**Product**
A robot vacuum cleaner that sweeps, vacuums and wet-mops in one pass.

**Who needs it and why**
- Households in flats with hard floors, rugs and low furniture, who want daily cleaning without pushing a machine.

**Cleaning**
- Picks up dust, crumbs and hair from hard floor and short carpet.
- Sweeps at least 10 mm past its own side, along skirting boards.
- Holds 0.3 litres of dirt and 0.18 litres of water.
- Dirt is emptied without tools, and with the water still on board.

**Size and mass**
- Passes under furniture with 90 mm of clearance.
- Turns on the spot within a 400 mm circle, loose bristles excepted.
- At most 2.5 kg, empty.

**Driving**
- At least 0.2 m/s.
- Crosses door strips 8 mm high.
- Stops at stairs.
- Notices furniture at a touch of 5 N or less, and knows which side was hit.

**Power**
- 1.4 hours of cleaning per charge, at an average of 24 W.
- Our adapter: 19 V, 0.6 A, 5.5 x 2.1 mm barrel plug.
- Our dock: two upward contacts, 66 mm apart across the direction of travel, at the same 19 V, and a 38 kHz infrared beacon that may lie in any direction.

**Duty and service**
- Indoors, with dust, hair and splashes of water.
- 1,000 hours of running.
- The owner changes battery and brushes with a screwdriver.

**Standards**
- Household appliance safety, IEC 60335-1 and 60335-2-2.

**Business**
- 100,000 a year.
- Factory cost of 60 euros at most, without dock and adapter.
- Processes and suppliers are open.

The designer's answer:

## What the brief asks of the machine

I aim at 2.2 kg empty. Loaded with dirt and water, that becomes about 2.5 kg, or 25 N. The hardest moment for the drive is an 8 mm strip. A 65 mm wheel rolling over that edge has a lever of √(2 × 32.5 × 8 − 8²) = 21 mm. If the two wheels carry everything, each needs 12.3 N × 21 mm = 0.26 N m.

The energy is 24 W × 1.4 h = 34 Wh. Height and cost decide most of the rest.

## Finding its way without a turret

A laser turret would map rooms well. But the fan, bin and boards need a crown at 80 mm, which leaves 10 mm under the furniture for a spinning sensor. It would also take a large share of 60 euros. I use a gyro, wheel encoders, five infrared eyes and a touch bumper instead.

Only the dock receiver rises above the crown, to 81.5 mm. It looks up at a cone in its cap, which throws the beacon's light down, though the crown still hides most of what comes level from behind.

## A round body with the bin in the middle

The wheels stand on the centre line across a 330 mm round body, 225 mm apart, with one caster ahead. The round body therefore turns inside its own outline.

A bin drawer at the rear is the usual rival. It would compete with the water tank for the rear edge, and its changing load would sit far behind the axle. I put the bin between the wheels, directly behind the roller and ahead of the fan. It lifts out under a lid that opens 95 degrees, and the tank stays on.

The crescent tank clips under the rear and reaches a radius of 178 mm. That makes the turning circle 356 mm, against 334 over the bumper's rubber strip.

## Lifting dirt with 15 watts

A 50 mm impeller at 15,000 rpm has a tip speed of 39 m/s. Its pressure can't exceed 1.2 × 39² = 1.8 kPa, and losses will take much of that. Suction alone won't pull hair out of carpet, so a driven roller lifts the dirt and the air carries it.

- The roller's bristles reach 20.8 mm from an axis 20 mm above the floor, so they sweep it. The rubber blades reach 19.7 mm and clear it.
- The guard under the roller is 1.75 mm thick and stays 8.2 mm above the floor. The heads of the housing's screws are sunk 0.6 mm into the chassis floor and end at the same height. A guard of 2.45 mm would hang to 7.5 mm and heads that aren't sunk to 7.6 mm, where an 8 mm strip can catch them.
- A 12:42 gear pair and a 12:22 toothed belt give 6.4:1. At 0.02 N m and 1,200 rpm the roller takes 2.5 W, from a 4 W motor.
- Two side brushes of 68 mm radius stand 112 mm from the centre line. They sweep to 180 mm, 15 mm past the body.
- The fan motor is brushless with ball bearings, because it runs fastest. The other motors are brushed, for cost.

## Wheels that climb and hang

The wheel motor gives 12 V ÷ 576 rad/s = 21 mN m per ampere, and its bridge limits it to 0.4 A. Three 12:36 stages and one 12:29 stage make 65:1. With 65% left after friction in motor and gears, that is 8.3 mN m × 65 × 0.65 = 0.35 N m, against the 0.26 needed. With one 12:36 stage fewer it would be about 0.12 N m, and the robot would stall at the strip.

The last stage uses module 0.8. At 0.35 N m its teeth carry 30 N over 4.6 mm, about 27 MPa with a form factor of 0.3. The same teeth at module 0.5 would see about 70 MPa, too much for acetal or nylon. The stage before it stays at module 0.5. Its teeth carry 16 N over 2.5 mm, about 43 MPa, which makes it the most heavily loaded of the four.

The gear case is also the suspension arm. It swings 21 degrees about a pin 58 mm from the axle and lets the wheel drop 21 mm. A lever switch notices a hanging wheel. The axle runs in two sintered bushes 10 mm apart between centres, the inner one partly inside the wheel.

## A bumper that knows left from right

Infrared alone misses dark and thin furniture, so the front half of the skin moves 4 mm. Two inner pegs lead it, and two outer pegs let it swing 1.27 degrees. In a knock on one flank, that side's switch point moves at least 2 + 63 × sin 1.27° = 3.4 mm and the other at most 0.6 mm. The switches trip at about 1.6 mm, gap included, so only one does.

## Water without a pump

A pump would meter the water, but it adds a motor, a driver and hoses. Cost decides for two felt wicks and a 1 mm air hole. The cloth is 4 mm thick in a 3 mm gap, so it always presses on the floor. A 30 degree ramp leads the mop plate over strips.

## Battery, boards and leads

Four 18650 cells give 14.4 V × 3.0 Ah = 43 Wh in about 205 g. Cells of 2.5 Ah would be cheaper, but their 36 Wh last 1.4 h only until 93% of the capacity is left. Twelve nickel-metal hydride cells of the sub-C size, about 50 g each, would add 0.4 kg and break the mass limit.

The main board lies flat over the battery and meets it through sprung contacts, so the pack has no plug. Wheel leads have a loop of slack for the swing. Display and receiver leads are long enough to plug in before shell and bumper close.

## Making 100,000 a year

- Housings are injection moulded, mostly in ABS with walls of about 2 mm and draft. The chassis and the battery hatch surround the cells and are flame-rated PC-ABS, since plain ABS would feed a fire there. Vents and side ports need slides.
- There are 21 gears and pulleys in a robot, two million a year. Moulding them in acetal and nylon is far cheaper than hobbing. Wheel and brush drives share the motor pinion, cluster gear and idler.
- Axles are turned and ground for their bushes. Pivot pins and the caster stem are cold headed.
- Foam seals are die-cut; the roller core and scraper are extruded.
- Motors, bearings, belt, cells, switches, filter and screws are bought.

## Assembly and service

The chassis takes charging pads, cliff sensors and caster, then the roller unit, wheel modules, brush drives and fan. Eyes, main board, switch panel and bin follow. The finished top goes on with six screws from below, then the bumper and its retainer. Battery, roller, brushes and tank go in from below.

The owner reaches the battery through a hatch with two screws. Each side brush has one screw, and the roller's guard is clipped.

## Check against the brief

- **Pick-up:** to be tested; suction is modest.
- **Sweep past the side:** met as drawn, 15 mm; to be measured again with the hubs raised.
- **Dirt:** there are 0.34 litres of room under the filter tray (118 cm² × 28.9 mm). The inlet flap opens into that room, so how full the bin gets before it blocks is to be tested.
- **Water:** the volume is met, about 0.22 litres (133 cm² × 16.5 mm); holding it while parked is not. Nothing shuts the wicks, so a parked robot keeps wetting its cloth, and the tank should come off before it cleans rugs; whether that suits daily cleaning is still to be asked of the buyer. What drips from the cloth can make a puddle to slip on, so a valve must hold the water back whenever the robot stands; how it is worked is still open, and if it needs a drive of its own, it may cost as much as a pump, which must then be weighed again.
- **Emptying without tools, tank on:** met.
- **Height:** met, 81.5 mm.
- **Turning circle:** met, 356 mm.
- **Mass:** met by estimate, 2.2 kg; to be weighed.
- **Speed:** met by calculation, 0.29 m/s at 5,500 rpm and about 0.25 m/s under load.
- **8 mm strip:** not met for narrow strips, and not shown for wide ones. Torque suffices, but with both tyres at the edge they need a friction coefficient of at least 21.4 ÷ 24.5 = 0.87; tread and rubber have to be chosen for that. The roller's guard and screw heads clear the strip by only 0.2 mm, which tolerances and the tyres' squash can use up, and the roller's 24 mm end flanges by nothing. Guard and heads must sit higher and the flanges be smaller. The side brushes' hubs hang down to 3.6 mm, so a narrow strip can catch them once the caster has come down behind it. They must rise above 8 mm, into recesses in the chassis floor. The floor slopes there and borders on the wheel wells, so the recesses, the hubs' spokes and the tufts have to be worked out together. The tufts must then slope down more steeply to pass under the guard, so crossing and sweeping are both to be tested. The scraper's rubber foot is glued under the guard and still hangs to 7 mm, where it can't bend away, so it must rise above 8 mm too.
- **Stairs:** to be tested. The front sensors look 28 mm ahead of the caster's contact, which asks for 1.5 m/s² of braking before any delay. None looks behind, so reversing must stay on floor already crossed.
- **Touch:** the side is told apart; the force, estimated at 3 N head-on, is to be tested.
- **Run time:** 43 Wh ÷ 24 W = 1.8 h with new cells, and 1.4 h until 78% of the capacity is left; average draw to be tested, and cells aged beyond that will fall short and must be changed, perhaps within the 1,000 hours, which take some 700 charges.
- **Adapter and dock:** plug and contacts met; the pads lie 66 mm apart and are 16 mm wide. From behind, the crown hides all but the top 0.7 mm of the cone from level light, so the cap must rise, for which 8.5 mm are left. How well the cone then catches the beacon from every side is to be tested. The robot charges only with its rocker switch on.
- **Dust, hair and splashes:** not shown. Flanges and felts hold hair back, but the vents are open and the boards uncoated. Baffles or a coating have to be worked out, then tried with water.
- **1,000 hours:** to be tested; the brushed motors and the wheels' third gear stage are the doubts. Brush life must come from the motors' maker, and the teeth's fatigue be calculated.
- **Owner service:** met.
- **Safety standards:** to be tested. The model below has neither the water valve, nor the raised hubs with their steeper tufts, nor the raised scraper foot, guard, screw heads and receiver cap, nor the smaller roller flanges, nor the baffles or coating against splashes, and all of them must be in it before release.
- **Cost:** not costed; it must be, against the 60 euros, before tooling. No turret, no pump, brushed motors and shared moulded gears serve it.

design.py (build123d, millimetres) builds the pieces and their assembly, and ends with product, the parts list, where each made piece names the folder of its shop programs. Its other words: bodies: what moves as one, the first standing still; joins: how the copies of a body hold; joints: a tree, each at 0 in the pose drawn; stops: copies that meet at the end of a range; couples: gears, screws, belts and cables; followers: pushed along until they touch; rolls: how it runs on the floor; springs: their two ends; cables: drawn only; order: each copy with the way it comes from, and how far; show: about six seconds of the product at work; along: threaded on before the wire is fixed; limbs: a latch, tab or flap that bends as part of its piece; yearly: how many are made in a year; spec: the ratings, loads, sizes and flows of such a product; drives: what moves each axis. Part 1 of 4:

FILE: design.py
import functools
import math

from build123d import *
from build123d.topology import SkipClean

# x points forward, y to the robot's left. Housings are modelled where they stand in the robot.

ADD, CUT, KEEP = Mode.ADD, Mode.SUBTRACT, Mode.INTERSECT
SIDES = (1, -1)  # left, right
ACROSS = Plane.XZ  # sketches in x and z; its own z is the robot's -y
ALONG = Plane.YZ  # sketches in y and z; its own z is the robot's x

# Moulding
WALL, RIB, DRAFT, PLAY, LEAD_IN = 2.0, 1.4, 0.6, 0.3, 0.3
FILLET, ROOT, SHUT_OFF = WALL / 2, WALL / 4, 4  # radii between two walls and at the root of a rib or boss; the lean of steel that shuts on steel
BOSS, PILOT, CLEAR = 6.0, 2.25, 3.2  # for 2.9 thread-forming screws
SMALL_BOSS, SMALL_PILOT, SMALL_CLEAR = 4.6, 1.7, 2.5  # for 2.2 thread-forming screws

# Skin
BODY_R, CROWN_Z, DOME_R, RIM_R = 165, 80, 1270, 156
SKIRT_Z, SHOULDER_Z, SHOULDER_R = 24, 64.8, 162
OVAL_X, OVAL_Y, OVAL_POWER, SEAM_X, SEAM_GAP = 145, 123, 2.5, 84, 0.5
LID_T, DECK_DEPTH, DECK_T, TAPE = 2.2, 2.4, 1.8, 0.12
STRIP_X, STRIP_Y, STRIP_SEAT = 74, 80, 1.1
STRIP_GATE, PIP_D, PIP_H = (80.5, 76), 2.2, 0.6  # the strip is gated on a pip under one end, which sits in a hole of the lid
NOTCH_X, NOTCH_Y, NOTCH_Z = -138, 29, 62.5  # the finger notch; its floor runs on under the lid
SCOOP_TOP_Y, SCOOP_Y, SCOOP_Z, SCOOP_R, SCOOP_X, SCOOP_BOW = 63, 8, 39, 40, (-162.5, -153), 253
VENT_Z, VENT_PITCH, VENT_H, VENT_ROWS = 30, 5.8, 1.9, 6
VENT_BANK, VENT_SHORT, VENT_LEAN = (130.5, 149.5), (151, 166), 1.5  # degrees from the front
RECESS_WAY, RECESS_W, RECESS_Z, RECESS_R = -107.5, 28, 56, 158
BUMPER_Z, LIP_R, LIP_Z, BUMPER_TRAVEL = 21, 156, 70.6, 4
FRONT_R, FRONT_AT, SHELL_END = BODY_R - WALL - BUMPER_TRAVEL, (-1, 0), -7.5  # all that is fixed leaves the bumper its travel, from any side
BROW_R, BROW_LEAN = 153, 40  # the top slopes down under the bumper's lip
WINDOW_Z, WINDOW_END, WINDOW_T, WINDOW_CORNER = (28, 56), 80.5, 1.2, 13
BAND_Z, BAND_END = (29, 34), 72
WINDOW_GATE, GATE_ROOM = (8, 1.8), 0.7  # the window's gate lies under the band, in a pocket that clears its stub
RECEIVER_X, RECEIVER_D, RECEIVER_Z, TURRET_Z = 152, 17, 81.5, 75
TANK_R, TANK_END, TANK_CORNER, TANK_Z, TANK_LEAN, PLATE_Z = 178, -50, 22, (5, 23.5), 8, 3

# Chassis
FLOOR_Z, FLOOR_TOP, BOWL_R, FLANGE_TOP, FLANGE_R = 10, 12, (134, 143), 26, 162.6
BOW_R, BOW_SLOPE, BOW_END = 127, 28, 80  # the floor rises toward the front rim, as a ramp for sills
TOWERS, TOWER_Z, TOWER_D = [(116, 76), (-58, 104), (-112, 78)], 56, 11.6
BAY_X, BAY_Y, BAY_Z, HATCH_SCREW, HATCH_EAR_W = (64, 102.4), 69, 32, (83, 75), 18
CONTACTS_AT, CONTACT_PITCH, CONTACT_SINK = (77, -46), 4, 0.4  # sprung contacts under the main board meet three pads on the pack
PAD_AT, PAD_L, PAD_W, PAD_T, PAD_TAB = (112.5, 33), 14, 16, 0.4, 5
EYE_R, EYE_WAY, WALL_EYE_AT = 151.5, 16, (35, 148.2)  # three infrared boards look ahead, and one to each side
SIDE_CLIFF_AT, CLIFF_L, CLIFF_W, CLIFF_H = (6, 151.5), 14, 7, 10  # the front cliff sensors sit under the outer two, 28 ahead of the caster's contact
EYE_W, EYE_H, EYE_T, EYE_Z, EYE_LEAD = 20, 16, 1.0, 35, 3
LENS_Y, LENS_PITCH, TUNNEL_W, TUNNEL_H, HOLDER_L = 10, 7, 4.7, 4.3, 5.4  # emitter and receiver, each in its own black tunnel
BOARD_X, BOARD_Y, BOARD_NOSE, BOARD_Z, BOARD_T = (66, 132), 64, (112, 42), 39, 1.6
BOARD_SCREWS = [(73, 59), (127, 36)]
SOCKETS = {  # on the main board: pins, x, y, turn
    "power": (4, 71, -33.5, 90), "fan": (5, 70.5, -20, 90), "roller": (2, 70.5, 20.5, 90), "display": (4, 70.5, 0.5, 90), "pads": (2, 71, 10.5, 90),
    "middle eye": (3, 128, 10, 90), "receiver": (3, 128, -10, 90),
    **{f"{hand} {name}": (pins, x, side * y, side * turn) for hand, side in (("left", 1), ("right", -1)) for name, pins, x, y, turn in (
        ("wheel", 6, 85, 60, 0), ("brush", 2, 96.2, 60, 0), ("side cliff", 3, 104.4, 60, 0), ("wall eye", 3, 114.6, 55, -48), ("bump", 2, 120.2, 48.8, -48), ("front cliff", 3, 128, 28, 90), ("eye", 3, 128, 19, 90))},
}
PLUG_PITCH = {"power": 2.5, "pads": 2.5, "left bump": 1.5, "right bump": 1.5, "receiver": 1.5}  # JST XH and ZH; the others are PH, 2.0. Plugs that fit each other's socket have the same pin-out
DISPLAY_X, DISPLAY_Y, DISPLAY_Z, DISPLAY_SCREW, DISPLAY_LEAD = (73, 111), 34, 60.4, (92, 29.5), (88, 0.5)
LAMPS, LAMP_D, KEY_AT, KEY_D = [(78.3, y) for y in (-12, 0, 12)], 3.5, (102, 0), 10  # lamps under the trim strip, touch key under the panel

# Lid and bumper mechanisms
HINGE_AT, HINGE_Y, HINGE_W, HINGE_PEG, HINGE_ARC, LID_OPEN = (98, 69), 46, 6, 4, (17, 21.5), 95
FOOT_X, FOOT_Y, FOOT_Z, HEEL = 66, 7, 69.5, 7  # the lid is screwed to each arm's foot, and bears on it with a rib further forward
STOP_X, STOP_Y, STOP_Z = 87.5, 7.6, 68  # the panel stops the open lid, and is screwed down on each side of both stops
CATCH_AT, CATCH_Z, MAGNET_D, MAGNET_T = (-130, 0), 68.6, 6, 2
LEDGE_Z, TAB_X = (64.5, 66.5), 10
GUIDE_R, GUIDE_WAYS, GUIDE_D, LUG_Z = 152, (8.5, 36), 5.4, (26.3, 31.3)  # the inner pegs lead the bumper; the outer ones let it swing, and stop it
SHOE_X, SHOE_Y, TAB_WAYS = (20.5, 58), 153.6, (72, 82)  # its ends slide on the chassis too, so that a knock high up doesn't cock the bumper
BUFFER_Y, BUFFER_Z, BUFFER_X, BUFFER_D = 21, 39.5, (141.5, 159), 5.5  # the bumper's springs
FEELER_AT, FEELER_Z, PUSHER_GAP = (128, 70), 33, 0.45  # the bumper's switches
SWITCH_PITCH, SWITCH_PEG, SWITCH_T, TERMINAL_PITCH = 6.5, 1.9, 5.8, 5.08  # 12.8 x 6.5 detector switch
LEVER_AT, LEVER_L, LEVER_LIFT, LEVER_SWING = (-5.4, 5.3), 12.8, 20, 19  # its lever switches after 1.2 of its 4.2 travel
CONE_R, DISC_T = 4.2, 0.8  # the reflector in the receiver's cap, and the disc that keeps dust out of it
PANEL_BACK, PANEL_T, JACK_Z, ROCKER_Z = 155.5, 1.6, 34, 47.5

# Gearing
FINE, COARSE, PINION, WHEEL_TEETH, AXLE_TEETH, BRUSH_TEETH, SHIFT, BACKLASH = 0.5, 0.8, 12, 36, 29, 42, 0.3, 0.1
GEAR_FACE, GEAR_L, GEAR_STEP, PIN_D, PIN_BOSS, CASE_WALL = 2.5, 6, 3, 2, 4.3, 1.6
PIN_L, LONG_PIN_L, PIN_ROOM, PIN_LAND, PINION_BORE = 12, 18, 0.65, 3.5, 3.1  # ISO 2338 pins may be 0.5 over their length

# Wheel modules: places are (x, z), and y is that of the left side
TRACK, TYRE_D, TYRE_W, RIM_D, TREADS = 225, 65, 16, 59, 24
AXLE_AT, AXLE_D, AXLE_FLAT, AXLE_Y, FLAT_L = (0, 32.5), 6, 2.4, (110, 137.8), (6.4, 4.7)
MESH_WAYS = (20, -25, 40, -15)  # from the axle to each shaft in turn
PIVOT_AT, PIVOT_D, JOURNAL_D, PIVOT_BORE, PIVOT_Y, DROP = (57, 22), 4, 4.8, 5, (106, 121.35, 138.35), 21  # the pin's tip, shoulder and head
CASE_Y, FIRST_GEAR_Y, BUSH_Y, BUSH_D, BUSH_L = (121.5, 138.2), 124, (116.8, 126.8), 10, 6
CASE_SCREWS, LONG_PIN_Y = [(-13.5, 23), (20, 52.2), (24, 19.4)], 122.8
HORN_AT, HORN_R, ANCHOR_AT, SPRING_Y, SPRING_D, SPRING_PEG = (47, 57), 3.5, (-24, 61), 129, 6, 4
RETAINER_Y = 132.3  # push-on washers keep the spring's hooks on their pegs
CARRIER_X, CARRIER_Y, CARRIER_Z, CURB_Y = (-35, 64), (100, 139), (27, 66.5), 144
CARRIER_SCREWS = [(10, 96, 21), (-41.5, 118, 27), (70.5, 134, 30)]
PIVOT_WEB_T, PIVOT_WEB_Z, PIVOT_WEB_R = 3.6, 30.5, 3  # the web from the pivot's boss to the carrier's front wall: where it meets the wall, and its fillet
EAR_T = (1.96, 2.38, 2.15)  # the carrier's ears at their screws
DROP_SWITCH_AT, DROP_SWITCH_WAY = (22.2, 29.2), 25  # the motor's can trips it in the last quarter of the drop

# Motors: can diameter and length, shaft diameter and length, pilot boss, screw spacing and thread, tail
WHEEL_MOTOR, BRUSH_MOTOR = (24.4, 30.8, 2, 5.4, 6.4, 17, 2.5, 6), (32, 19.5, 2, 5.4, 6.4, 17, 2.5, 0)
ROLLER_MOTOR, FAN_MOTOR = (27.7, 37.8, 2.3, 5.4, 10, 16, 2.5, 0), (27, 14, 2.3, 11, 8, 16, 2, 0)
TAG_Y, TAG_HOLE, ENCODER_HOLE, ENCODER_LEAD = 9, 2, 4, -11
TIE_X, TIE_Z, TIE_D, NECK_W = -17.2, 1.2, 4.4, 3.6  # the wheel's lead is tied to a neck of the encoder board

# Side brushes
BRUSH_AT, TUFT_R, TUFT_W, TUFT_WAY, TUFT_Z, HUB_Z = (86, 112), (16, 27, 68), 13, 8, 5.6, (3.6, 9.5)
BRUSH_MESH_WAYS, BRUSH_CASE_Z, SPINDLE_D, HEX_AF = (-35, -85, -160), (29, 40.9), 7.2, 6
HEX_Z, INSERT_D, WING_Z, FELT_T = (6.8, 13.5), 11, (4.6, 6.6), 2  # the spindle's end, and the hard insert that it drives
SNOUT_Z = HEX_Z[1] + FELT_T - 0.2
BRUSH_SCREWS, COVER_SCREW, BRUSH_PINS_Z = [(70.7, 102), (105.5, 79.5), (75, 124)], (111.2, 98.5), (28.3, 30.25)

# Roller
ROLLER_AT, ROLLER_Y, CORE_D, CORE_Y, TUNNEL_R, TUNNEL_Y = (38, 20), 64, 20, 62, 21.3, (-69.5, 65)
MOUTH_Y, MOUTH_Z = 35, (25, 40)
ARCH_R = (8.3, 6.6)  # the slots in the housing's ends, for the drive and for the idle bearing
DRIVE_Y, DRIVE_WAY, BELT_PITCH, BELT_TEETH, BELT_W, BELT_Y, PULLEY_TEETH = (67, 78.6), 64, 2, 42, 4, 73, (12, 22)
DRIVE_MOUNTS, DRIVE_SCREWS, JACK_PIN_Y, JACK_SINK = [(22, 48.5), (27, 58)], [(32.6, 39.5), (58.1, 30.8)], 67.95, 1.3
HOUSING_SCREWS, HEAD_SINK, SQUARE = [(22, -74), (55.5, -74), (20, 69.6), (56.5, 69.6)], 0.6, 4.2  # the heads are sunk in the chassis floor, to clear a strip 8 high
BLADE_R, BRISTLE_R = 19.7, 20.8  # the blades clear the floor and the bristles sweep it
TRIM_Y, TRIM_R = 52, 16  # their ends are cut back, so that the side brushes pass under them
GUARD_HOOKS, GUARD_Z, HOOK_L, HOOK_W, HOOK_T, BARB = [(22, 84), (54, 84)], 8.2, 12, 10, 1.3, 0.7
GUARD_TOP = FLOOR_Z - 0.05
DIMPLE_W, DIMPLE_Y, DIMPLE_Z = 16, (84, 97.5), 16  # room in the chassis for a fingertip, behind each end of the guard

# Bin and fan
BIN_X, BIN_Y, BIN_Z, BIN_R, BIN_WALL, BIN_DRAFT = (-67, 13.1), 81, (12, 66), (20, 8), 1.6, 1
TRAY_Z, FILTER_X, FILTER_Y, OUTLET_Y, OUTLET_Z = (42.5, 53), (-54, -2), 58, 42, (54.5, 62)
MESH_T, GRIP_Y, GRIP_L, GRIP_Z = 0.3, 68, 24, 62  # the washable mesh under the tray, and the fins that lift it out
HANDLE_AT, HANDLE_Y, HANDLE_REACH, GASKET_W, GASKET_T, FLAP_OPEN = (-27, 70.4), 42, 30, 3.5, 3, 60
FILTER_Z, FILTER_SEAL_T, SEAL_W, SEAL_GAP = (45.7, 54.7), 2, 3, 2.1  # foam under the filter, and round tray and cover: squeezed 30%
TRAY_SEAL_Z, COVER_SEAL_Z = TRAY_Z[0] + 1.8, BIN_Z[1] - SEAL_W
TAB_L, TAB_W, TAB_T, TAB_LUG = 14, 10, 1.4, 0.9  # the cover's catches
FLAP_Z = (MOUTH_Z[0] - 1.5, TRAY_Z[0] - 0.2)
FAN_AT, IMPELLER_D, BLADES, INLET_D, VOLUTE_Z, HOOD_X, HOOD_Z = (-104, 0), 50, 9, 28, (29, 44), -68.7, 66
SCROLL, IMPELLER_Z = [(-101, 1, 28), (-107, 2, 32)], VOLUTE_Z[0] + 4.2
THROAT, EXHAUST_X, EXHAUST_Y, EXHAUST_FOAM_T = (-119, -32), (-139, -100), -56, 4
FAN_SCREWS, FAN_EARS = [(-103, 37), (-105, -33), (-139.2, 17)], [(-88, 46), (-88, -44), (-122, 42)]
MOUNT_D, MOUNT_T, MOUNT_GAP, MOUNT_BORE = 12.2, 2, 1.6, 6.1  # each ear floats between two rubber washers; its screw seats on the post that passes through them
MOUNT_Z = (VOLUTE_Z[0] - MOUNT_GAP, VOLUTE_Z[0] + WALL + MOUNT_GAP)
WASHER = (3.2, 9, 0.8)  # ISO 7093 M3

# Inside and under the tank
TANK_HOOKS, FILLER_AT, FILLER_D = [(-62, 91), (-110, 56), (-123, 20)], (-156.5, 0), 11
WICKS, WICK_D, AIR_AT, AIR_D = [(-150, 42), (-150, -42)], 5, (-152, 16), 1
RAMP_SLOPE, RAMP_Y, RAMP_Z, RAMP_L, REST_Y = 30, 138, FLOOR_Z - 0.1, 12, 40  # the plate's front edge rides over floor strips
CLOTH_T, CLOTH_HEM = 4, 4  # its pile is 1 thicker than the room under the plate, so it always presses the floor


def polar(radius, degrees, about=(0, 0)):
    return about[0] + radius * math.cos(math.radians(degrees)), about[1] + radius * math.sin(math.radians(degrees))


def both(points):
    """Places on the left, and their twins on the right."""
    return [(x, side * y, *rest) for x, y, *rest in points for side in SIDES]


def outward(y, near, far):
    """Two values of y, measured from y away from the robot's middle."""
    return y + math.copysign(1, y) * near, y + math.copysign(1, y) * far


def rect(x0, x1, y0, y1, r=0):
    (x0, x1), (y0, y1) = sorted((x0, x1)), sorted((y0, y1))
    return [(x0 + r, y0 + r, r), (x1 - r, y0 + r, r), (x1 - r, y1 - r, r), (x0 + r, y1 - r, r)]


def disc(at, d):
    return [(at[0], at[1], d / 2)]


def outline(corners, grow=0):
    """The face inside a taut band, led anticlockwise round circles (x, y, r); r is negative in a hollow and 0 at a sharp corner."""
    if len(corners) == 1:
        x, y, r = corners[0]
        return Face(Wire.make_circle(r + grow, Plane((x, y, 0))))
    normals = []
    for (x0, y0, r0), (x1, y1, r1) in zip(corners, corners[1:] + corners[:1]):
        angle = math.atan2(y1 - y0, x1 - x0) - math.acos((r0 - r1) / math.hypot(x1 - x0, y1 - y0))
        normals.append(Vector(math.cos(angle), math.sin(angle)))
    bends = []
    for (x, y, r), before, after in zip(corners, normals[-1:] + normals, normals):
        centre, sense = Vector(x, y), math.copysign(1, r)
        turn = (sense * math.degrees(math.atan2(before.cross(after).Z, before.dot(after)))) % 360
        middle = before.rotate(Axis.Z, sense * turn / 2)
        bends.append([centre + n * (r + grow) for n in (before, middle, after)] if r else [centre + (before + after) * (grow / (1 + before.dot(after)))])
    edges = []
    for bend, following in zip(bends, bends[1:] + bends[:1]):
        edges += [Edge.make_three_point_arc(*bend)] if len(bend) == 3 else []
        edges.append(Edge.make_line(bend[-1], following[0]))
    return Face(Wire(edges))


def prism(corners, start, end, grow=0, draft=DRAFT, on=Plane.XY):
    """An outline extruded from start to end, narrowing by the draft. On ACROSS, start and end are values of y."""
    start, end = (-start, -end) if on is ACROSS else (start, end)
    high, way = abs(end - start), math.copysign(1, end - start)
    if isinstance(corners, Face):
        face = corners if way > 0 else corners.rotate(Axis.X, 180)
    else:
        face = outline(corners if way > 0 else [(x, -y, r) for x, y, r in corners[::-1]], grow)
    if not draft:
        body = Solid.extrude(face, (0, 0, high))
    elif not isinstance(corners, Face) and len(corners) == 1:
        x, y, r = corners[0]
        body = Solid.make_cone(r + grow, r + grow - high * math.tan(math.radians(draft)), high, Plane((x, way * y, 0)))
    else:
        body = Solid.extrude_taper(face, (0, 0, high), draft)
    return body.transform_shape(Plane(on.offset(start).origin, x_dir=on.x_dir, z_dir=on.z_dir * way).reverse_transform)


def flared(corners, floor, mouth, on=Plane.XY):
    """An outline that widens from floor to mouth by the slope on which a mould's halves shut."""
    return prism(corners, mouth, floor, grow=abs(mouth - floor) * math.tan(math.radians(SHUT_OFF)), draft=SHUT_OFF, on=on)


def level_edges(body, level, way=(0, 0, 1)):
    return body.edges().filter_by(lambda edge: all(abs(edge.position_at(t).dot(Vector(way)) - level) < 0.001 for t in (0, 0.5, 1)))


def nearest_edges(body, places):
    """For each place, the edge whose middle lies nearest to it."""
    return [min(body.edges(), key=lambda edge: (edge.position_at(0.5) - Vector(at)).length) for at in places]


def rounded(body, z, radius):
    """A body with its edges at one height rounded."""
    return body.fillet(radius, level_edges(body, z))


def cup(corners, start, end, radius, on=Plane.XY, **more):
    """A prism whose far end is rounded."""
    body = prism(corners, start, end, on=on, **more)
    return body.fillet(radius, level_edges(body, end, (0, 1, 0) if on is ACROSS else on.z_dir))


def rooted(body, floor, radius):
    """A wall or boss whose foot is sunk in a floor, with a fillet round its root."""
    foot = body.faces().sort_by(Axis.Z)[0]
    sole = Solid.extrude(Face(foot.outer_wire().offset_2d(radius + 0.1)), (0, 0, floor - foot.center().Z))
    body = (body + sole).solid()
    return body.fillet(radius, body.faces().filter_by(Plane.XY).filter_by_position(Axis.Z, floor - 0.001, floor + 0.001)[0].inner_wires()[0].edges())


def put(bodies, mode=ADD):
    add(bodies, clean=SkipClean.clean, mode=mode)


def pad(corners, start, end, mode=ADD, **more):
    put(prism(corners, start, end, **more), mode)


def pads(rows, mode=ADD, **more):
    """Several features at once, each a row of outline, start and end."""
    put([prism(*row, **more) for row in rows], mode)


def stands(rows, floor, radius, **more):
    """Pads that stand on one floor, each with a fillet round its root."""
    put([rooted(prism(*row, **more), floor, radius) for row in rows])


def pockets(rows, **more):
    pads(rows, CUT, **more)


def pocket(corners, start, end, **more):
    return pad(corners, start, end, CUT, **more)


def cored(places, d, mouth, floor, on=Plane.XY):
    """Holes on drafted pins; d is their size halfway down."""
    pockets([(disc(at, d + abs(floor - mouth) * math.tan(math.radians(DRAFT))), mouth, floor) for at in places], on=on)


def seat(at, d, mouth, floor, on=Plane.XY):
    """A bearing's seat: a conical lead-in, then a straight land that grips it."""
    land = floor + math.copysign(2.9, mouth - floor)
    drill([at], d, mouth, floor, on)
    pocket(disc(at, d + 0.06 + 2 * abs(land - mouth) * math.tan(math.radians(3))), mouth, land, draft=3, on=on)


def drill(places, d, start, end, on=Plane.XY):
    put([prism(disc(at, d), start, end, draft=0, on=on) for at in places], CUT)


def lead_in(places, d, mouth, floor, on=Plane.XY):
    """The chamfers at the mouths of holes that run toward floor."""
    pockets([(disc(at, d + 2 * LEAD_IN), mouth, mouth + math.copysign(LEAD_IN + 0.1, floor - mouth)) for at in places], draft=45, on=on)


def bore(places, d, mouth, floor, on=Plane.XY):
    drill(places, d, mouth, floor, on)
    lead_in(places, d, mouth, floor, on)


def pin_seat(at, d, mouth, floor, on=Plane.XY):
    """A deep blind hole: drafted, down to a straight land that holds the pin's end."""
    bore([at], d, mouth, floor, on)
    land = floor + math.copysign(PIN_LAND, mouth - floor)
    if abs(mouth - floor) > PIN_LAND + 1:
        cored([at], d + 0.02 + abs(land - mouth) * math.tan(math.radians(DRAFT)), mouth, land, on)


def turned(profile, first=0, last=360):
    """A body of revolution about z from (r, z) corners; a third figure rounds that corner."""
    with BuildPart() as body:
        with BuildSketch(Plane.XZ.rotated((0, 0, first))) as section:
            Polygon(*[p[:2] for p in profile], align=None)
            for r, z, radius in (p for p in profile if len(p) == 3):
                fillet(section.vertices().sort_by_distance((r, z))[0], radius)
        revolve(axis=Axis.Z, revolution_arc=last - first)
    return body.part


def facing(degrees):
    """An upright sketch plane whose own z points outward at that bearing; its y is the height."""
    return Plane((0, 0, 0), x_dir=(*polar(1, degrees + 90), 0), z_dir=(*polar(1, degrees), 0))


def dome_z(r, depth=0):
    return CROWN_Z - DOME_R + math.sqrt((DOME_R - depth) ** 2 - r * r)


def dome(depth):
    """All that lies more than depth under the top surface."""
    return Solid.make_sphere(DOME_R - depth, Plane((0, 0, CROWN_Z - DOME_R), x_dir=(0, 0, -1), z_dir=(0, 1, 0)))


def oval(grow=0):
    """The outline that lid and front panel share."""
    def radius(a):
        return (abs(math.cos(a) / (OVAL_X + grow)) ** OVAL_POWER + abs(math.sin(a) / (OVAL_Y + grow)) ** OVAL_POWER) ** (-1 / OVAL_POWER)
    return Face(Wire([Edge.make_spline([Vector(polar(radius(math.radians(a)), a)) for a in range(0, 360, 10)], periodic=True)]))


def handed(part, side):
    return part if side > 0 else mirror(part, Plane.XZ)


def layer(face, top, bottom):
    """The slice of the domed top between two depths, within an outline."""
    return (prism(face, SKIRT_Z, CROWN_Z + 5, draft=0) & dome(top)) - dome(bottom)


def slab(x0, x1, y0=-200, y1=200, z0=-10, z1=100):
    return prism(rect(x0, x1, y0, y1), z0, z1, draft=0)


def bin_plan(front=BIN_X[1]):
    """Its rear corners are rounder than its front ones, so that the bin goes into its well one way only."""
    rear, ahead = (rect(BIN_X[0], front, -BIN_Y, BIN_Y, r) for r in BIN_R)
    return [rear[0], *ahead[1:3], rear[3]]


# ---- Top shell, lid and panel


def vent_slots():
    """The two banks on the left side; the rear bank's end leans with the scoop."""
    slots = []
    for row in range(VENT_ROWS):
        z = VENT_Z + row * VENT_PITCH
        for first, last in (VENT_BANK, (VENT_SHORT[0], VENT_SHORT[1] - row * VENT_LEAN)):
            (x0, y0), (x1, y1) = (polar(BODY_R - 1, bearing) for bearing in (first, last))
            slots.append(prism(rect(y0, y1, z - VENT_H / 2, z + VENT_H / 2, 0.8), x1 - 2, x0 + 8, draft=0, on=ALONG))
    return slots


def recess(grow=0):
    return prism(rect(RECESS_R - 5, BODY_R + 5, -RECESS_W / 2 - 0.3, RECESS_W / 2 + 0.3), SKIRT_Z - 1, RECESS_Z, grow=grow).rotate(Axis.Z, RECESS_WAY)


def scoop(grow=0):
    """The U-shaped finger scoop in the rear wall; its back leans in toward the notch."""
    u = [(-SCOOP_Y, SCOOP_Z + SCOOP_R, SCOOP_R), (SCOOP_Y, SCOOP_Z + SCOOP_R, SCOOP_R), (SCOOP_TOP_Y, CROWN_Z, 0), (-SCOOP_TOP_Y, CROWN_Z, 0)]
    (foot, neck), low = SCOOP_X, SCOOP_Z - 5
    r = SCOOP_BOW - grow
    back = turned([(r + neck - foot, low), (r + 30, low), (r + 30, CROWN_Z - 1), (r - 0.4, CROWN_Z - 1), (r, NOTCH_Z - grow / 5)], 160, 200)
    body = (prism(u, -BODY_R - 5, NOTCH_X, grow=grow, draft=0, on=ALONG) & back.translate((neck + SCOOP_BOW, 0, 0))).solid()
    return body if grow else body.fillet(FILLET, nearest_edges(body, [(foot, 0, SCOOP_Z)] + [(NOTCH_X - 8, side * (SCOOP_TOP_Y - 8), NOTCH_Z + 8) for side in SIDES]))


def notch(grow=0):
    wall = min(grow, WALL)
    return cup(rect(-BODY_R - 10, NOTCH_X, -NOTCH_Y, NOTCH_Y, 2), CROWN_Z, NOTCH_Z - wall, FILLET + wall, grow=grow, draft=1)


def brow(inset=0):
    """All that lies within the slope round the top's front half."""
    lean, low, top = math.radians(BROW_LEAN), LEDGE_Z[0] - 1, CROWN_Z + 1
    r = BROW_R - inset / math.cos(lean)
    return turned([(0, low), *[(r + (LEDGE_Z[1] - z) * math.tan(lean), z) for z in (low, top)], (0, top)])


def behind_tab_edge(rear):
    """All that lies behind the front edge of the shell's two tabs; it leans, since the mould's halves shut on each other along it."""
    edge = [(TAB_X - (LEDGE_Z[0] - z) * math.tan(math.radians(SHUT_OFF)), z, 0) for z in (SKIRT_Z - 1, LEDGE_Z[0] + 1)]
    return prism([(rear, SKIRT_Z - 1, 0), *edge, (rear, LEDGE_Z[0] + 1, 0)], -200, 200, draft=0, on=ACROSS)


def lid_stop(y, r):
    return [(STOP_X, y - STOP_Y, r), (STOP_X, y + STOP_Y, r)]


def panel_screws():
    return both([(STOP_X, HINGE_Y + side * STOP_Y) for side in SIDES])


@functools.cache
def make_top_shell():
    skin = turned([(0, SKIRT_Z), (BODY_R, SKIRT_Z), (SHOULDER_R, SHOULDER_Z, 1.5), (SHOULDER_R - 3, SHOULDER_Z + 1.2), (RIM_R + 0.5, dome_z(RIM_R) - 0.3), (RIM_R - 5, CROWN_Z + 1), (0, CROWN_Z + 1)])
    room = turned([(0, SKIRT_Z - 2), (BODY_R - WALL + 0.15, SKIRT_Z - 2), (SHOULDER_R - WALL + 0.1, SHOULDER_Z - 1.5, 0.7), (SHOULDER_R - 4.5, SHOULDER_Z - 0.4), (RIM_R - 1.3, dome_z(RIM_R) - 1.4), (RIM_R - 7, CROWN_Z), (0, CROWN_Z)])
    with BuildPart() as shell, SkipClean():
        put(skin & prism(rect(-200, SHELL_END, -200, 200), SKIRT_Z, CROWN_Z + 2))
        front = ((brow() + prism(disc(FRONT_AT, 2 * FRONT_R - 2), LEDGE_Z[0] - 1, LEDGE_Z[1], draft=0)) & slab(SHELL_END - 1, 200, z0=LEDGE_Z[0])).solid()  # a ledge runs on under the bumper's lip
        put(front.fillet(FILLET, nearest_edges(front, [(*polar(BROW_R, side * 45), LEDGE_Z[1]) for side in SIDES])))
        put(prism(disc((0, 0), 2 * FRONT_R + 0.6), FLANGE_TOP + 0.2, LEDGE_Z[0] + 1, draft=1.5) & behind_tab_edge(SHELL_END - 3))  # a tab closes the gap behind the bumper
        put(dome(0), KEEP)
        outside = shell.part
        room = (room & dome(WALL) & prism(rect(-200, SHELL_END - WALL + 0.3, -200, 200), 0, CROWN_Z + 2)).solid()
        put(room.fillet(FILLET, room.faces().filter_by(GeomType.SPHERE).edges().filter_by(lambda edge: edge.position_at(0.5).X < 2 * SHELL_END)), CUT)
        put(brow(WALL) & slab(SHELL_END - 5, 200) & dome(WALL), CUT)
        put(cup(disc((0, 0), 2 * (FRONT_R - 1.6)), SKIRT_Z, LEDGE_Z[0], FILLET, draft=1.5), CUT)
        put(layer(oval(2), 1.6, DECK_DEPTH + DECK_T))
        put(notch(2.6) & outside & dome(1))
        put(scoop(WALL) & outside & dome(1))
        put(prism(disc((RECEIVER_X - 2, 0), 29.4), CROWN_Z, LEDGE_Z[0] - 0.2) & outside & dome(1))
        put(layer(oval(0.4), -1, DECK_DEPTH), CUT)  # seat of lid and panel
        put(notch(), CUT)
        put(scoop(), CUT)
        put(cup(disc((RECEIVER_X - 2, 0), 25), CROWN_Z, LEDGE_Z[1], ROOT), CUT)
        pocket(rect(RECEIVER_X - 11.5, BODY_R, -2.5, 2.5, 2), LEDGE_Z[1], LEDGE_Z[0] - 1, draft=0)  # the receiver's lead slides in with the bumper
        slots = vent_slots()
        put(slots + [slot.mirror(Plane.XZ) for slot in slots], CUT)
        put(recess(), CUT)
        pocket(disc((0, 0), 2 * FLANGE_R + 0.9), SKIRT_Z, FLANGE_TOP + 0.2, draft=0)
        # Under the lid and panel
        (x, z), hinges = HINGE_AT, (HINGE_Y, -HINGE_Y)
        blocks = [prism(rect(x - 4.3, x + 4.3, y - 9, y + 9, 1), CROWN_Z, z - 4) for y in hinges] + [prism(disc(CATCH_AT, 13.4), CROWN_Z, CATCH_Z - MAGNET_T - 1.4)]
        put([block & dome(DECK_DEPTH + 0.5) for block in blocks])
        put([(prism(lid_stop(y, 4.3), CROWN_Z, STOP_Z - WALL) + prism(rect(STOP_X, x - 3, y - 5.4, y + 5.4), CROWN_Z, STOP_Z - WALL)) & dome(DECK_DEPTH + 0.7) for y in hinges])
        pads([(disc(at, BOSS + 0.2), dome_z(math.hypot(*at), DECK_DEPTH + 0.6), TOWER_Z) for at in both(TOWERS)]
             + [(disc(at, SMALL_BOSS + 0.2), dome_z(math.hypot(*at), DECK_DEPTH + 0.6), DISPLAY_Z + BOARD_T) for at in both([DISPLAY_SCREW])])
        pocket(bin_plan(), CROWN_Z, LEDGE_Z[0], grow=1.2)
        pocket(rect(HANDLE_AT[0] - 9.5, HANDLE_AT[0] + 9.5, -BIN_Y - 4.3, BIN_Y + 4.3, 1), CROWN_Z, LEDGE_Z[0])  # the catches of the bin's cover pass here
        pockets([(lid_stop(y, 2.6), CROWN_Z, STOP_Z) for y in hinges])
        drill(panel_screws(), SMALL_CLEAR, STOP_Z, STOP_Z - WALL)
        pockets([(disc(KEY_AT, KEY_D + 3), CROWN_Z, LEDGE_Z[0]), (disc(CATCH_AT, 10), CROWN_Z, CATCH_Z - 0.3)] + [(disc(at, LAMP_D + 1), CROWN_Z, LEDGE_Z[0]) for at in LAMPS]
                + [(rect(FOOT_X, x + 6, y - 3.5, y + 3.5), CROWN_Z, LEDGE_Z[0] - 2) for y in hinges])
        pockets([row for y in hinges for row in ((rect(x - 2.2, x + 2.2, y - 7, y + 7), CROWN_Z, z - HINGE_PEG / 2 - 0.1), (rect(FOOT_X - 6, FOOT_X + HEEL + 2, y - 12, y + 12, 2), CROWN_Z, LEDGE_Z[0]))])
        pockets([(disc(CATCH_AT, MAGNET_D + 0.1), CATCH_Z, CATCH_Z - MAGNET_T)] + [(disc(at, PILOT), TOWER_Z, TOWER_Z + 10.5) for at in both(TOWERS)]
                + [(disc(at, SMALL_PILOT), DISPLAY_Z + BOARD_T, DISPLAY_Z + BOARD_T + 7) for at in both([DISPLAY_SCREW])], draft=0)
        # Fillets behind the scoop, the notch and the receiver's pocket, and on both sides of each tab
        deck, middle = dome_z(NOTCH_X, DECK_DEPTH + DECK_T), (FLANGE_TOP + LEDGE_Z[0]) / 2
        roots = [(SCOOP_X[0], 0, SCOOP_Z - WALL), (SCOOP_X[1] + WALL, 0, NOTCH_Z - WALL), (RECEIVER_X - 17, 0, deck)]
        roots += [(x, side * y, z) for side in SIDES for x, y, z in ((NOTCH_X + WALL, NOTCH_Y / 2, deck), (SHELL_END, FRONT_R, middle), (SHELL_END - WALL, BODY_R - 2 * WALL, middle))]
        fillet(nearest_edges(shell.part, roots), ROOT)
    return shell.part


STRIP_OUTLINE = [(STRIP_X + 2, -STRIP_Y + 8, 2), (SEAM_X - 2.2, -STRIP_Y + 1, 0.8), (SEAM_X - 2.2, STRIP_Y - 1, 0.8), (STRIP_X + 2, STRIP_Y - 8, 2)]


@functools.cache
def make_lid():
    with BuildPart() as lid:
        add(layer(oval(), 0, LID_T) & slab(-200, SEAM_X - SEAM_GAP / 2))
        add(layer(outline(STRIP_OUTLINE, 0.1), -1, STRIP_SEAT), mode=CUT)
        # Lamp holes, room for the strip's gate, hinge bosses and ribs, and magnet seat
        drill(LAMPS, LAMP_D, CROWN_Z, LEDGE_Z[0])
        drill([STRIP_GATE], PIP_D + 0.8, CROWN_Z, LEDGE_Z[0])
        for at in both([(FOOT_X, HINGE_Y + side * FOOT_Y) for side in SIDES]):
            pad(disc(at, SMALL_BOSS), dome_z(math.hypot(*at), 1.5), FOOT_Z)
            drill([at], SMALL_PILOT, FOOT_Z, dome_z(math.hypot(*at), LID_T - 0.3))
        for x, y in both([(FOOT_X + HEEL, HINGE_Y)]):
            pad(rect(x - RIB / 2, x + RIB / 2, y - 5, y + 5), dome_z(math.hypot(x, y), 1.6), FOOT_Z)
        pad(disc(CATCH_AT, 8.8), dome_z(CATCH_AT[0], 1.4), CATCH_Z + 0.2)
        drill([CATCH_AT], MAGNET_D + 0.1, CATCH_Z, CATCH_Z + MAGNET_T)
    return lid.part


def make_trim_strip():
    with BuildPart() as strip:
        add(layer(outline(STRIP_OUTLINE), -0.3, STRIP_SEAT - TAPE))
        under = dome_z(math.hypot(*STRIP_GATE), STRIP_SEAT - TAPE)
        pad(disc(STRIP_GATE, PIP_D), under + 0.3, under - PIP_H, draft=3)
    return strip.part


@functools.cache
def make_front_panel():
    edge = SEAM_X + SEAM_GAP / 2
    with BuildPart() as bevel:
        with BuildSketch(Plane.XZ):
            Polygon((edge - 1, dome_z(edge, 2)), (edge + 4, dome_z(edge + 4, -0.6)), (edge - 1, dome_z(edge, -1)), align=None)
        revolve(axis=Axis((0, 0, CROWN_Z - DOME_R), (1, 0, 0)), revolution_arc=12)
    with BuildPart() as panel:
        add(layer(oval(), 0, DECK_DEPTH - TAPE) & slab(edge, 200))
        add(bevel.part.rotate(Axis((0, 0, CROWN_Z - DOME_R), (1, 0, 0)), -6), mode=CUT)
        pocket(disc((RECEIVER_X - 2, 0), 25.2), CROWN_Z, LEDGE_Z[1])
        # Ribs that keep the hinge pegs down and stop the open lid
        x, z = HINGE_AT
        for _, y in both([(x, HINGE_Y)]):
            for side in SIDES:
                pad(rect(x - 1.8, x + 1.8, y + side * 4.4, y + side * 6), dome_z(math.hypot(x, y), 1.6), z + HINGE_PEG / 2 + 0.1, draft=0)
            pad(lid_stop(y, 0.9), dome_z(math.hypot(STOP_X, y), 1.7), z + (HINGE_ARC[1] - HINGE_ARC[0]) / 2, draft=0)
        for at in panel_screws():
            pad(disc(at, SMALL_BOSS), dome_z(math.hypot(*at), 1.8), STOP_Z)
            drill([at], SMALL_PILOT, STOP_Z, dome_z(math.hypot(*at), 1.8))
    return panel.part


def make_hinge_arm():
    # A gooseneck about its own pivot
    inner, outer = HINGE_ARC
    foot_x, foot_z, half = FOOT_X - HINGE_AT[0], FOOT_Z - HINGE_AT[1], (outer - inner) / 2
    with BuildPart() as arm:
        with BuildSketch(Plane.XZ) as side_view:
            with BuildLine():
                ThreePointArc((-outer + half, 0), polar(inner + half, 225), polar(inner + half, 180 + LID_OPEN))
            trace(line_width=2 * half)
            with Locations(Rot(0, 0, 180 + LID_OPEN) * Pos((outer - half) / 2)):
                SlotCenterToCenter(outer - half - 0.1, 2 * half)
            Polygon((foot_x - 4.5, foot_z), (foot_x - 4.5, foot_z - WALL), (-inner - 1, foot_z - 6), (-inner, foot_z), align=None)
            fillet(side_view.vertices().sort_by_distance((*polar(inner, 172 + LID_OPEN), 0))[0], 3)
        extrude(amount=HINGE_W / 2, both=True)
        for side in SIDES:
            pad(disc((0, 0), HINGE_PEG), side * HINGE_W / 2, side * 6.5, on=ACROSS)
            pad(rect(foot_x - 4.5, foot_x + 4.5, foot_z - WALL, foot_z), side * HINGE_W / 2, side * (FOOT_Y + 3.6), on=ACROSS)
        drill(both([(foot_x, FOOT_Y)]), SMALL_CLEAR, foot_z + 1, foot_z - 3)
    return arm.part


# ---- Bumper

EYES = [(*polar(EYE_R, way), way) for way in (0, EYE_WAY, -EYE_WAY)] + [(x, y, math.copysign(90, y)) for x, y in both([WALL_EYE_AT])]  # x, y, bearing
INNER_PEG, OUTER_PEG = (polar(GUIDE_R, way) for way in GUIDE_WAYS)
BUMPER_SWING = round(math.degrees(math.asin((BUMPER_TRAVEL / 2 - 0.02) / OUTER_PEG[1])), 2)  # a knock on one flank takes that side back and leaves the other


def window_patch(inner, outer, grow=0, z=WINDOW_Z, end=WINDOW_END, corner=WINDOW_CORNER):
    """A band of the bumper's face with round ends, between two radii."""
    side_view = rect(BODY_R * math.cos(math.radians(end)), 200, *z, corner)
    return prism(side_view, -200, 200, grow=grow, draft=0, on=ACROSS) & turned([(inner, 0), (outer, 0), (outer, CROWN_Z), (inner, CROWN_Z)], -90, 90)


def lip_z(r):
    return LIP_Z - (r - LIP_R) * 0.22


def guides():
    return both([INNER_PEG, OUTER_PEG])


def eye_holes():
    """A hole before each tunnel of the front boards; the web between them stops the window's reflection."""
    z, holes = EYE_Z + LENS_Y, []
    for _, _, way in EYES[:3]:
        for side in SIDES:
            y = polar(side * LENS_PITCH / 2, way + 90, polar(BODY_R - WALL, way))[1]
            holes.append(prism(rect(y - 2.7, y + 2.7, z - 3.5, z + 3.5, 2), BODY_R + 3, 150, on=ALONG))
    return holes


def wall_eye_hole(side):
    """Long enough for the holder to enter it wherever the bumper goes."""
    x, z = WALL_EYE_AT[0], EYE_Z + LENS_Y
    return prism(rect(x - 6, x + 13.5, z - 4, z + 4, 2), side * (BODY_R + 3), side * 152, on=ACROSS)


def lever_tip(side):
    """Of a bumper switch at rest."""
    along, out = polar(LEVER_L, LEVER_LIFT, LEVER_AT)
    return FEELER_AT[0] + out, side * FEELER_AT[1] - along


def over_turret_floor():
    """The turret's underside rises toward the rear, for draft."""
    low, rear = LIP_Z - WALL, RECEIVER_X - RECEIVER_D
    return prism([(rear, low + 0.65, 0), (BODY_R + 5, low + 0.15, 0), (BODY_R + 5, 120, 0), (rear, 120, 0)], -RECEIVER_D, RECEIVER_D, draft=0, on=ACROSS)


@functools.cache
def make_bumper():
    inside = BODY_R - WALL
    section = [(inside, BUMPER_Z), (inside + 0.3, BUMPER_Z - 0.1), (BODY_R, BUMPER_Z + 0.4), (BODY_R, lip_z(BODY_R), 3), (LIP_R, LIP_Z), (LIP_R, LIP_Z - WALL), (inside, lip_z(inside) - WALL, 1)]
    hollow = turned([(0, 0), (inside + 0.4, 0), (inside + 0.4, CROWN_Z), (0, CROWN_Z)], -90, 90)
    with BuildPart() as bumper:
        add(turned(section, -90, 90))
        add(turned([(inside, BUMPER_Z - 0.1), (BODY_R - 0.2, BUMPER_Z - 0.1), (BODY_R - 0.2, BUMPER_Z + 1), (inside, BUMPER_Z + 1)], -4, 4))  # flat for the gate
        add(window_patch(inside - WINDOW_T, inside + 1, grow=1.6))
        add(window_patch(BODY_R - WINDOW_T, BODY_R + 1, grow=0.1), mode=CUT)
        # Screw lugs, end shoes, spring seats, switch pushers and sensor holes
        for x, y in guides():
            add(prism(rect(y - 3.3, y + 3.3, LUG_Z[0] - 0.15, LUG_Z[1]), BODY_R, x - 3.3, on=ALONG) & hollow)
        drill(guides(), SMALL_PILOT, LUG_Z[0] - 1, LUG_Z[1] + 1)
        for side in SIDES:
            add(prism(rect(side * SHOE_Y, side * BODY_R, FLANGE_TOP + 0.1, FLANGE_TOP + 2.5), SHOE_X[1], SHOE_X[0], on=ALONG) & hollow)
            add(prism(disc((side * BUFFER_Y, BUFFER_Z), BUFFER_D + 1.4), BODY_R, BUFFER_X[1], on=ALONG) & hollow)
            pad(disc((side * BUFFER_Y, BUFFER_Z), 3.6), BUFFER_X[1], BUFFER_X[0] - 2, on=ALONG)
            (x, y), z = lever_tip(side), FEELER_Z + SWITCH_T / 2
            add(prism(rect(y - 3.5, y + 3, z - 1.1, z + 1.1), BODY_R, x + PUSHER_GAP, on=ALONG) & hollow)
        add(eye_holes() + [wall_eye_hole(side) for side in SIDES], mode=CUT)
        # The receiver's turret; its two ribs tie it to the wall, and bear on the shell when it is knocked
        low, rear = LIP_Z - WALL, RECEIVER_X - 7
        add(prism(disc((RECEIVER_X, 0), RECEIVER_D + 2), low - 0.2, TURRET_Z, draft=2) & over_turret_floor())
        rib = [(rear, LEDGE_Z[1] + 0.4, 0), (inside + 0.5, LEDGE_Z[1] + 0.2, 0), (inside + 0.5, low - 1, 0), (LIP_R, low + 0.7, 0), (rear, low + 0.7, 0)]
        for side in SIDES:
            add(prism(rib, -RECEIVER_D, RECEIVER_D, draft=0, on=ACROSS) & prism(rect(side * 4, side * (4 + RIB + PLAY), 0, CROWN_Z), BODY_R, rear - 1, on=ALONG))
        pocket(disc((RECEIVER_X, 0), RECEIVER_D - 2.2), TURRET_Z, LIP_Z + 0.1, draft=0)
        drill([(RECEIVER_X - 4.8, 0)], 3, TURRET_Z, low)
    return bumper.part


def make_bumper_window():
    with BuildPart() as window:
        add(window_patch(BODY_R - WINDOW_T + 0.05, BODY_R + 0.05))
    return window.part


def make_bumper_band():
    with BuildPart() as band:
        add(window_patch(BODY_R + 0.1, BODY_R + 2.1, z=BAND_Z, end=BAND_END, corner=2))
        (wide, high), z, back = WINDOW_GATE, sum(BAND_Z) / 2, BODY_R - 0.3
        pocket(rect(-wide / 2, wide / 2, z - high / 2, z + high / 2), back, BODY_R + 0.1 + GATE_ROOM, grow=1.2, draft=35, on=ALONG)
    return band.part


def make_bumper_retainer():
    # Screwed under the bumper, with pegs that run in the chassis' slots and tabs that stay under its flange
    top, out = SKIRT_Z - PLAY, BODY_R - WALL - 0.2
    sectors = [(GUIDE_R - 3.8, way - 2.5, way + 2.5) for way in GUIDE_WAYS] + [(SHOE_Y, *TAB_WAYS)]
    with BuildPart() as retainer:
        for r, outer, first, last in [(FRONT_R - PLAY, out, -88, 88), *[(r, out - 1, *sorted((side * first, side * last))) for r, first, last in sectors for side in SIDES]]:
            add(turned([(r, top - WALL), (outer, top - WALL), (outer, top), (r, top)], first, last))
        for at in guides():
            pad(disc(at, GUIDE_D), top, LUG_Z[0])
        cored(guides(), SMALL_CLEAR, LUG_Z[0], top - WALL)
    return retainer.part


def make_receiver_cap():
    # The face of the conical pit in its head throws light from every side down onto the receiver
    r, foot, ceiling, seat_z = RECEIVER_D / 2, LIP_Z + 1, TURRET_Z + 0.7, RECEIVER_Z - DISC_T
    with BuildPart() as cap:
        add(turned([(0, seat_z - CONE_R), (0, ceiling), (r - 2.4, ceiling), (r - 2.3, foot), (r - 1.2, foot), (r - 1.15, TURRET_Z), (r, TURRET_Z), (r - 0.5, RECEIVER_Z, 2),
                    (CONE_R + 1, RECEIVER_Z), (CONE_R + 1, seat_z), (CONE_R, seat_z)]))
    return cap.part


def make_receiver_disc():
    return make_ring(0, 2 * CONE_R + 1.9, DISC_T)


def make_switch_panel():
    """A tray along its own z, which points out of the robot's side; its y is the height."""
    low, half = FLANGE_TOP + 0.1, RECESS_W / 2 - 0.2
    mouth = rect(-half, half, low, RECESS_Z - 0.2, 1)
    with BuildPart() as panel:
        pad(mouth, RECESS_R, PANEL_BACK)
        pad(mouth, RECESS_R, SHOULDER_R)
        pad(rect(-half - 3, half + 3, low, RECESS_Z + 2, 1), RECESS_R, RECESS_R + 1.4, draft=0)  # flange behind the shell
        pocket(rect(-half + 1.4, half - 1.4, low + 1.4, RECESS_Z - 1.6, 1), SHOULDER_R, PANEL_BACK + PANEL_T)
        pocket(rect(-6.75, 6.75, ROCKER_Z - 4.25, ROCKER_Z + 4.25), PANEL_BACK, RECESS_R, draft=0)  # 13.5 x 8.5 rocker cut-out
        drill([(0, JACK_Z)], 8.2, PANEL_BACK, RECESS_R)  # M8 panel socket
    return panel.part


# ---- Water tank


def tank_plan():
    x = TANK_END - TANK_CORNER
    y = math.sqrt((TANK_R - TANK_CORNER) ** 2 - x * x)
    with BuildSketch() as plan:
        Circle(TANK_R)
        split(bisect_by=Plane.YZ.offset(TANK_END), keep=Keep.BOTTOM)
        fillet(plan.vertices().filter_by(lambda v: abs(v.Y) > y), TANK_CORNER)
    return plan.face()


def bowl_r(z):
    return BOWL_R[0] + (z - FLOOR_Z) * (BOWL_R[1] - BOWL_R[0]) / (SKIRT_Z - FLOOR_Z)


def bowl_room(grow):
    return turned([(0, 0), (bowl_r(0) + grow, 0), (bowl_r(30) + grow, 30), (0, 30)])


def make_tank_top():
    low, top = TANK_Z
    plan = tank_plan()
    with BuildPart() as body:
        add(Solid.extrude_taper((plan if plan.normal_at().Z > 0 else -plan).translate((0, 0, low)), (0, 0, top - low), TANK_LEAN))
        fillet(body.edges().group_by(Axis.Z)[-1], 2.5)
        add(bowl_room(1), mode=CUT)
    room = Face(plan.outer_wire().offset_2d(-WALL))
    with BuildPart() as tank:
        add(body.part)
        water = (Solid.extrude_taper((room if room.normal_at().Z > 0 else -room).translate((0, 0, low)), (0, 0, top - low - WALL), TANK_LEAN) - bowl_room(3.3)).solid()
        add(rounded(water, top - WALL, FILLET), mode=CUT)
        # The filler's sunk seat, with room for a fingertip under the plug's tab
        sink = [(*FILLER_AT, FILLER_D / 2 + 2.3), (FILLER_AT[0], FILLER_AT[1] + 16, 4.5)]
        pad(sink, top - 1, top - 4, grow=1.7)
        fillet(tank.edges(Select.NEW), ROOT)
        pocket(sink, top, top - 2.2, draft=0)
        drill([FILLER_AT], FILLER_D, top, top - 5)
    return tank.part


def snap_arm(x, y, wide, level, way, section):
    """From an anticlockwise section of (distance outward from y, z). It has its width at that level, and its sides close in along the way that it points,
    flush with the steel that reaches its barb through the window."""
    side, back = int(math.copysign(1, y)), 12
    half = wide / 2 + back * math.tan(math.radians(SHUT_OFF))
    arm = prism([(y + side * u, z, 0) for u, z in section[::side]], x - wide, x + wide, draft=0, on=ALONG)
    return arm & prism(rect(x - half, x + half, y - 9, y + 9), level - way * back, level + way * 2 * back, draft=SHUT_OFF)


def hook(x, y, foot):
    """Stands on a plate, over a window for the mould. Its barb goes on over 30 degrees, and lets go over 45 at some 10 N."""
    catch, crest = foot + HOOK_L - 0.2, BARB + 0.25
    add(snap_arm(x, y, HOOK_W, FLOOR_Z, 1, [(-HOOK_T - 0.3, foot - 0.5), (-0.12, foot - 0.5), (-0.12, foot), (0, catch), (crest, catch + crest), (crest, catch + crest + 0.4), (-0.3, catch + 3.5), (0.1 - HOOK_T, catch + 3.5)]))
    add(hook_window(x, y, foot, -0.12, foot), mode=CUT)


def hook_window(x, y, foot, inner, top):
    """The tapered room under a hook's barb, up to that height."""
    low, crest = foot - 4, foot + HOOK_L + BARB + 0.25
    outer = [(BARB + 0.3 + (crest - z) * math.tan(math.radians(SHUT_OFF)), z) for z in (low, top)]
    return snap_arm(x, y, HOOK_W, FLOOR_Z, 1, [(inner, low), *outer, (inner, top)])

def make_tank_base():
    """The tank's floor, which runs on forward as the mop plate."""
    low = TANK_Z[0]
    tip = polar(RAMP_L, RAMP_SLOPE, (TANK_END, PLATE_Z))
    crest = TANK_END + (RAMP_Z - low) / math.tan(math.radians(RAMP_SLOPE))
    with BuildPart() as base:
        pad(tank_plan(), PLATE_Z, low, draft=0)
        # Ramp, ribs that bear on the chassis, locating rib, wick seats, air inlet and hooks
        pad([(TANK_END - 1, PLATE_Z, 0), (TANK_END, PLATE_Z, 0), (*tip, 0), (tip[0], RAMP_Z, 0), (crest, RAMP_Z, 0), (TANK_END, low, 0), (TANK_END - 1, low, 0)], -RAMP_Y, RAMP_Y, draft=0, on=ACROSS)
        pads([(rect(TANK_HOOKS[-1][0], TANK_END - 5, side * REST_Y - 0.6, side * REST_Y + 0.6), low, RAMP_Z) for side in SIDES])
        add(turned([(TANK_R - 3.7, low), (TANK_R - 2.3, low), (TANK_R - 2.6, low + 1.5), (TANK_R - 3.7, low + 1.5)], 120, 240))
        for at in WICKS:
            pad(disc(at, WICK_D + 3), low, low + 1, draft=0)
        drill(WICKS, WICK_D, PLATE_Z, low + 1)
        drill([AIR_AT], AIR_D, PLATE_Z, low)
        for x, y in both(TANK_HOOKS):
            hook(x, y, low)
    return base.part


def make_filler_plug():
    # A hollow bung with a pull tab, under the robot's rear
    r = FILLER_D / 2
    with BuildPart() as plug:
        add(turned([(0, -5.5), (r - 0.6, -5.5), (r + 0.35, -4.6), (r + 0.35, -2.2), (r + 2, -2.2), (r + 2, -0.4), (r - 1.8, -0.4), (r - 2, -3.8), (0, -3.8)]))
        pad([(0, r + 2, 3), (0, r + 6, 3)], -2.2, -0.4, draft=0)
    return plug.part


CLOTH_KNEE = TANK_END + (PLATE_Z - 2 * CLOTH_T) * math.tan(math.radians(RAMP_SLOPE / 2))  # where it starts to turn up the ramp
CLOTH_LAP = RAMP_L - 1.5


def cloth_plan(front):
    with BuildSketch() as plan:
        add(Face(tank_plan().outer_wire().offset_2d(-CLOTH_HEM)))
        add(outline(rect(TANK_END - TANK_CORNER, front, CLOTH_HEM - RAMP_Y, RAMP_Y - CLOTH_HEM)))
    return plan.face()


def make_mop_cloth():
    # Covers the tank's underside and its ramp; drawn at its free thickness, into the plate
    with BuildPart() as cloth:
        extrude(cloth_plan(CLOTH_KNEE), CLOTH_T, dir=(0, 0, 1))
        knee = Axis((CLOTH_KNEE, 0, 2 * CLOTH_T), (0, -1, 0))
        edge = cloth.faces().sort_by(Axis.X)[-1]
        revolve(edge, knee, RAMP_SLOPE)
        extrude(edge.rotate(knee, RAMP_SLOPE), CLOTH_LAP)
    return cloth.part


# ---- Gears and motors


def centres(module, teeth):
    return module * (PINION + teeth) / 2


def train(start, ways, distances):
    """The shafts of a gear train, from its output back to its motor."""
    places = [start]
    for way, distance in zip(ways, distances):
        places.append(polar(distance, way, places[-1]))
    return places


def phases(ways, wheels, turn=0):
    """How far each gear of a train is turned for its teeth to mesh, from the output back to the motor."""
    turns = [turn]
    for way, teeth in zip(ways, wheels):
        turns.append(way + 180 - 180 / PINION - (turns[-1] - way) * teeth / PINION)
    return turns


def gear_face(module, teeth):
    """20 degree involute teeth; pinions are shifted out, wheels in."""
    shift, pressure = SHIFT if teeth == PINION else -SHIFT, math.radians(20)
    pitch = module * teeth / 2
    base, tip, root = pitch * math.cos(pressure), pitch + module * (0.95 + shift), pitch - module * (1.25 - shift)
    thick = module * (math.pi / 2 + 2 * shift * math.tan(pressure) - BACKLASH)

    def half(r):
        angle = math.acos(min(base / r, 1))
        return math.degrees(thick / (2 * pitch) + math.tan(pressure) - pressure - math.tan(angle) + angle)
    radii, edges = (root, (root + tip) / 2, tip), []
    for k in range(teeth):
        up, down = ([polar(r, k * 360 / teeth + side * half(r)) for r in radii] for side in (-1, 1))
        edges += [Edge.make_three_point_arc(*up), Edge.make_line(up[2], down[2]), Edge.make_three_point_arc(*down[::-1]), Edge.make_line(down[0], polar(root, (k + 1) * 360 / teeth - half(root)))]
    return Face(Wire(edges))


def pulley_r(teeth):
    return teeth * BELT_PITCH / (2 * math.pi) - 0.25  # GT2: the cords lie 0.25 outside the tips


def pulley_face(teeth):
    with BuildSketch() as face:
        Circle(pulley_r(teeth))
        with PolarLocations(pulley_r(teeth) + 0.3, teeth):
            SlotCenterToCenter(1, 1.12, mode=CUT)
    return face.face()


def flatted(d, flat):
    with BuildSketch() as face:
        Circle(d / 2)
        split(bisect_by=Plane.YZ.offset(flat), keep=Keep.BOTTOM)
    return face.face()


def hexagon(across):
    return [(*polar(across / math.sqrt(3), 60 * k), 0) for k in range(6)]


def make_cluster_gear(module=FINE, length=GEAR_L):
    with BuildPart() as gear:
        extrude(gear_face(FINE, WHEEL_TEETH), GEAR_FACE)
        extrude(gear_face(module, PINION), length)
        bore([(0, 0)], PIN_D + 0.1, 0, length)
        lead_in([(0, 0)], PIN_D + 0.1, length, 0)
    return gear.part


def make_idler_gear():
    return make_cluster_gear()


def make_final_gear():
    return make_cluster_gear(COARSE, GEAR_L + 2)


def make_motor_pinion(shaft=WHEEL_MOTOR[2]):
    """It is pressed on until the shaft's end meets the floor of its bore."""
    with BuildPart() as pinion:
        extrude(gear_face(FINE, PINION), PINION_BORE + 0.8)
        bore([(0, 0)], shaft - 0.06, 0, PINION_BORE)
    return pinion.part


def make_roller_pinion():
    return make_motor_pinion(ROLLER_MOTOR[2])


def make_pin(d, length):
    """ISO 2338."""
    with BuildPart() as pin:
        Cylinder(d / 2, length, align=(Align.CENTER, Align.CENTER, Align.MIN))
        chamfer(pin.edges().filter_by(GeomType.CIRCLE), 0.2)
    return pin.part


def make_screw(d, length, head, high, pointed=True):
    """A pan head screw with a cross recess; the shank points down from the head's seat."""
    tip = [(0.1 * d, -length), (d / 2, 0.8 * d - length)] if pointed else [(0.38 * d, -length), (d / 2, 0.12 * d - length)]
    with BuildPart() as screw:
        add(turned([(0, -length), *tip, (d / 2, 0), (head / 2, 0), (head / 2, 0.5 * high), (0.32 * head, high), (0, high)]))
        for turn in (0, 90):
            with Locations(Location((0, 0, high), (0, 0, turn))):
                Box(0.5 * head, 0.12 * head, high, mode=CUT)
    return screw.part


def make_ring(inner, outer, length):
    with BuildPart() as ring:
        pad(disc((0, 0), outer), 0, length, draft=0)
        if inner:
            drill([(0, 0)], inner, 0, length)
    return ring.part


def motor_holes(motor, at=(0, 0), way=0):
    return [polar(motor[5] / 2, way + turn, at) for turn in (0, 180)]


def make_motor_can(motor):
    """Its face lies on z = 0, its screws along x and its two tags along y."""
    d, length, shaft, _, pilot, _, thread, _ = motor
    with BuildPart() as can:
        pad(disc((0, 0), d), -length, 0, draft=0)
        chamfer(can.edges().filter_by(GeomType.CIRCLE), 0.6)
        pad(disc((0, 0), pilot), 0, 1.6, draft=0)
        drill([(0, 0)], shaft + 0.06, -length, 1.6)
        drill(motor_holes(motor), thread, 0, -3.6)
        for side in SIDES if motor is not FAN_MOTOR else ():
            pad(rect(-0.9, 0.9, side * TAG_Y - 0.2, side * TAG_Y + 0.2), -length, -length - 2.6, draft=0)
    return can.part
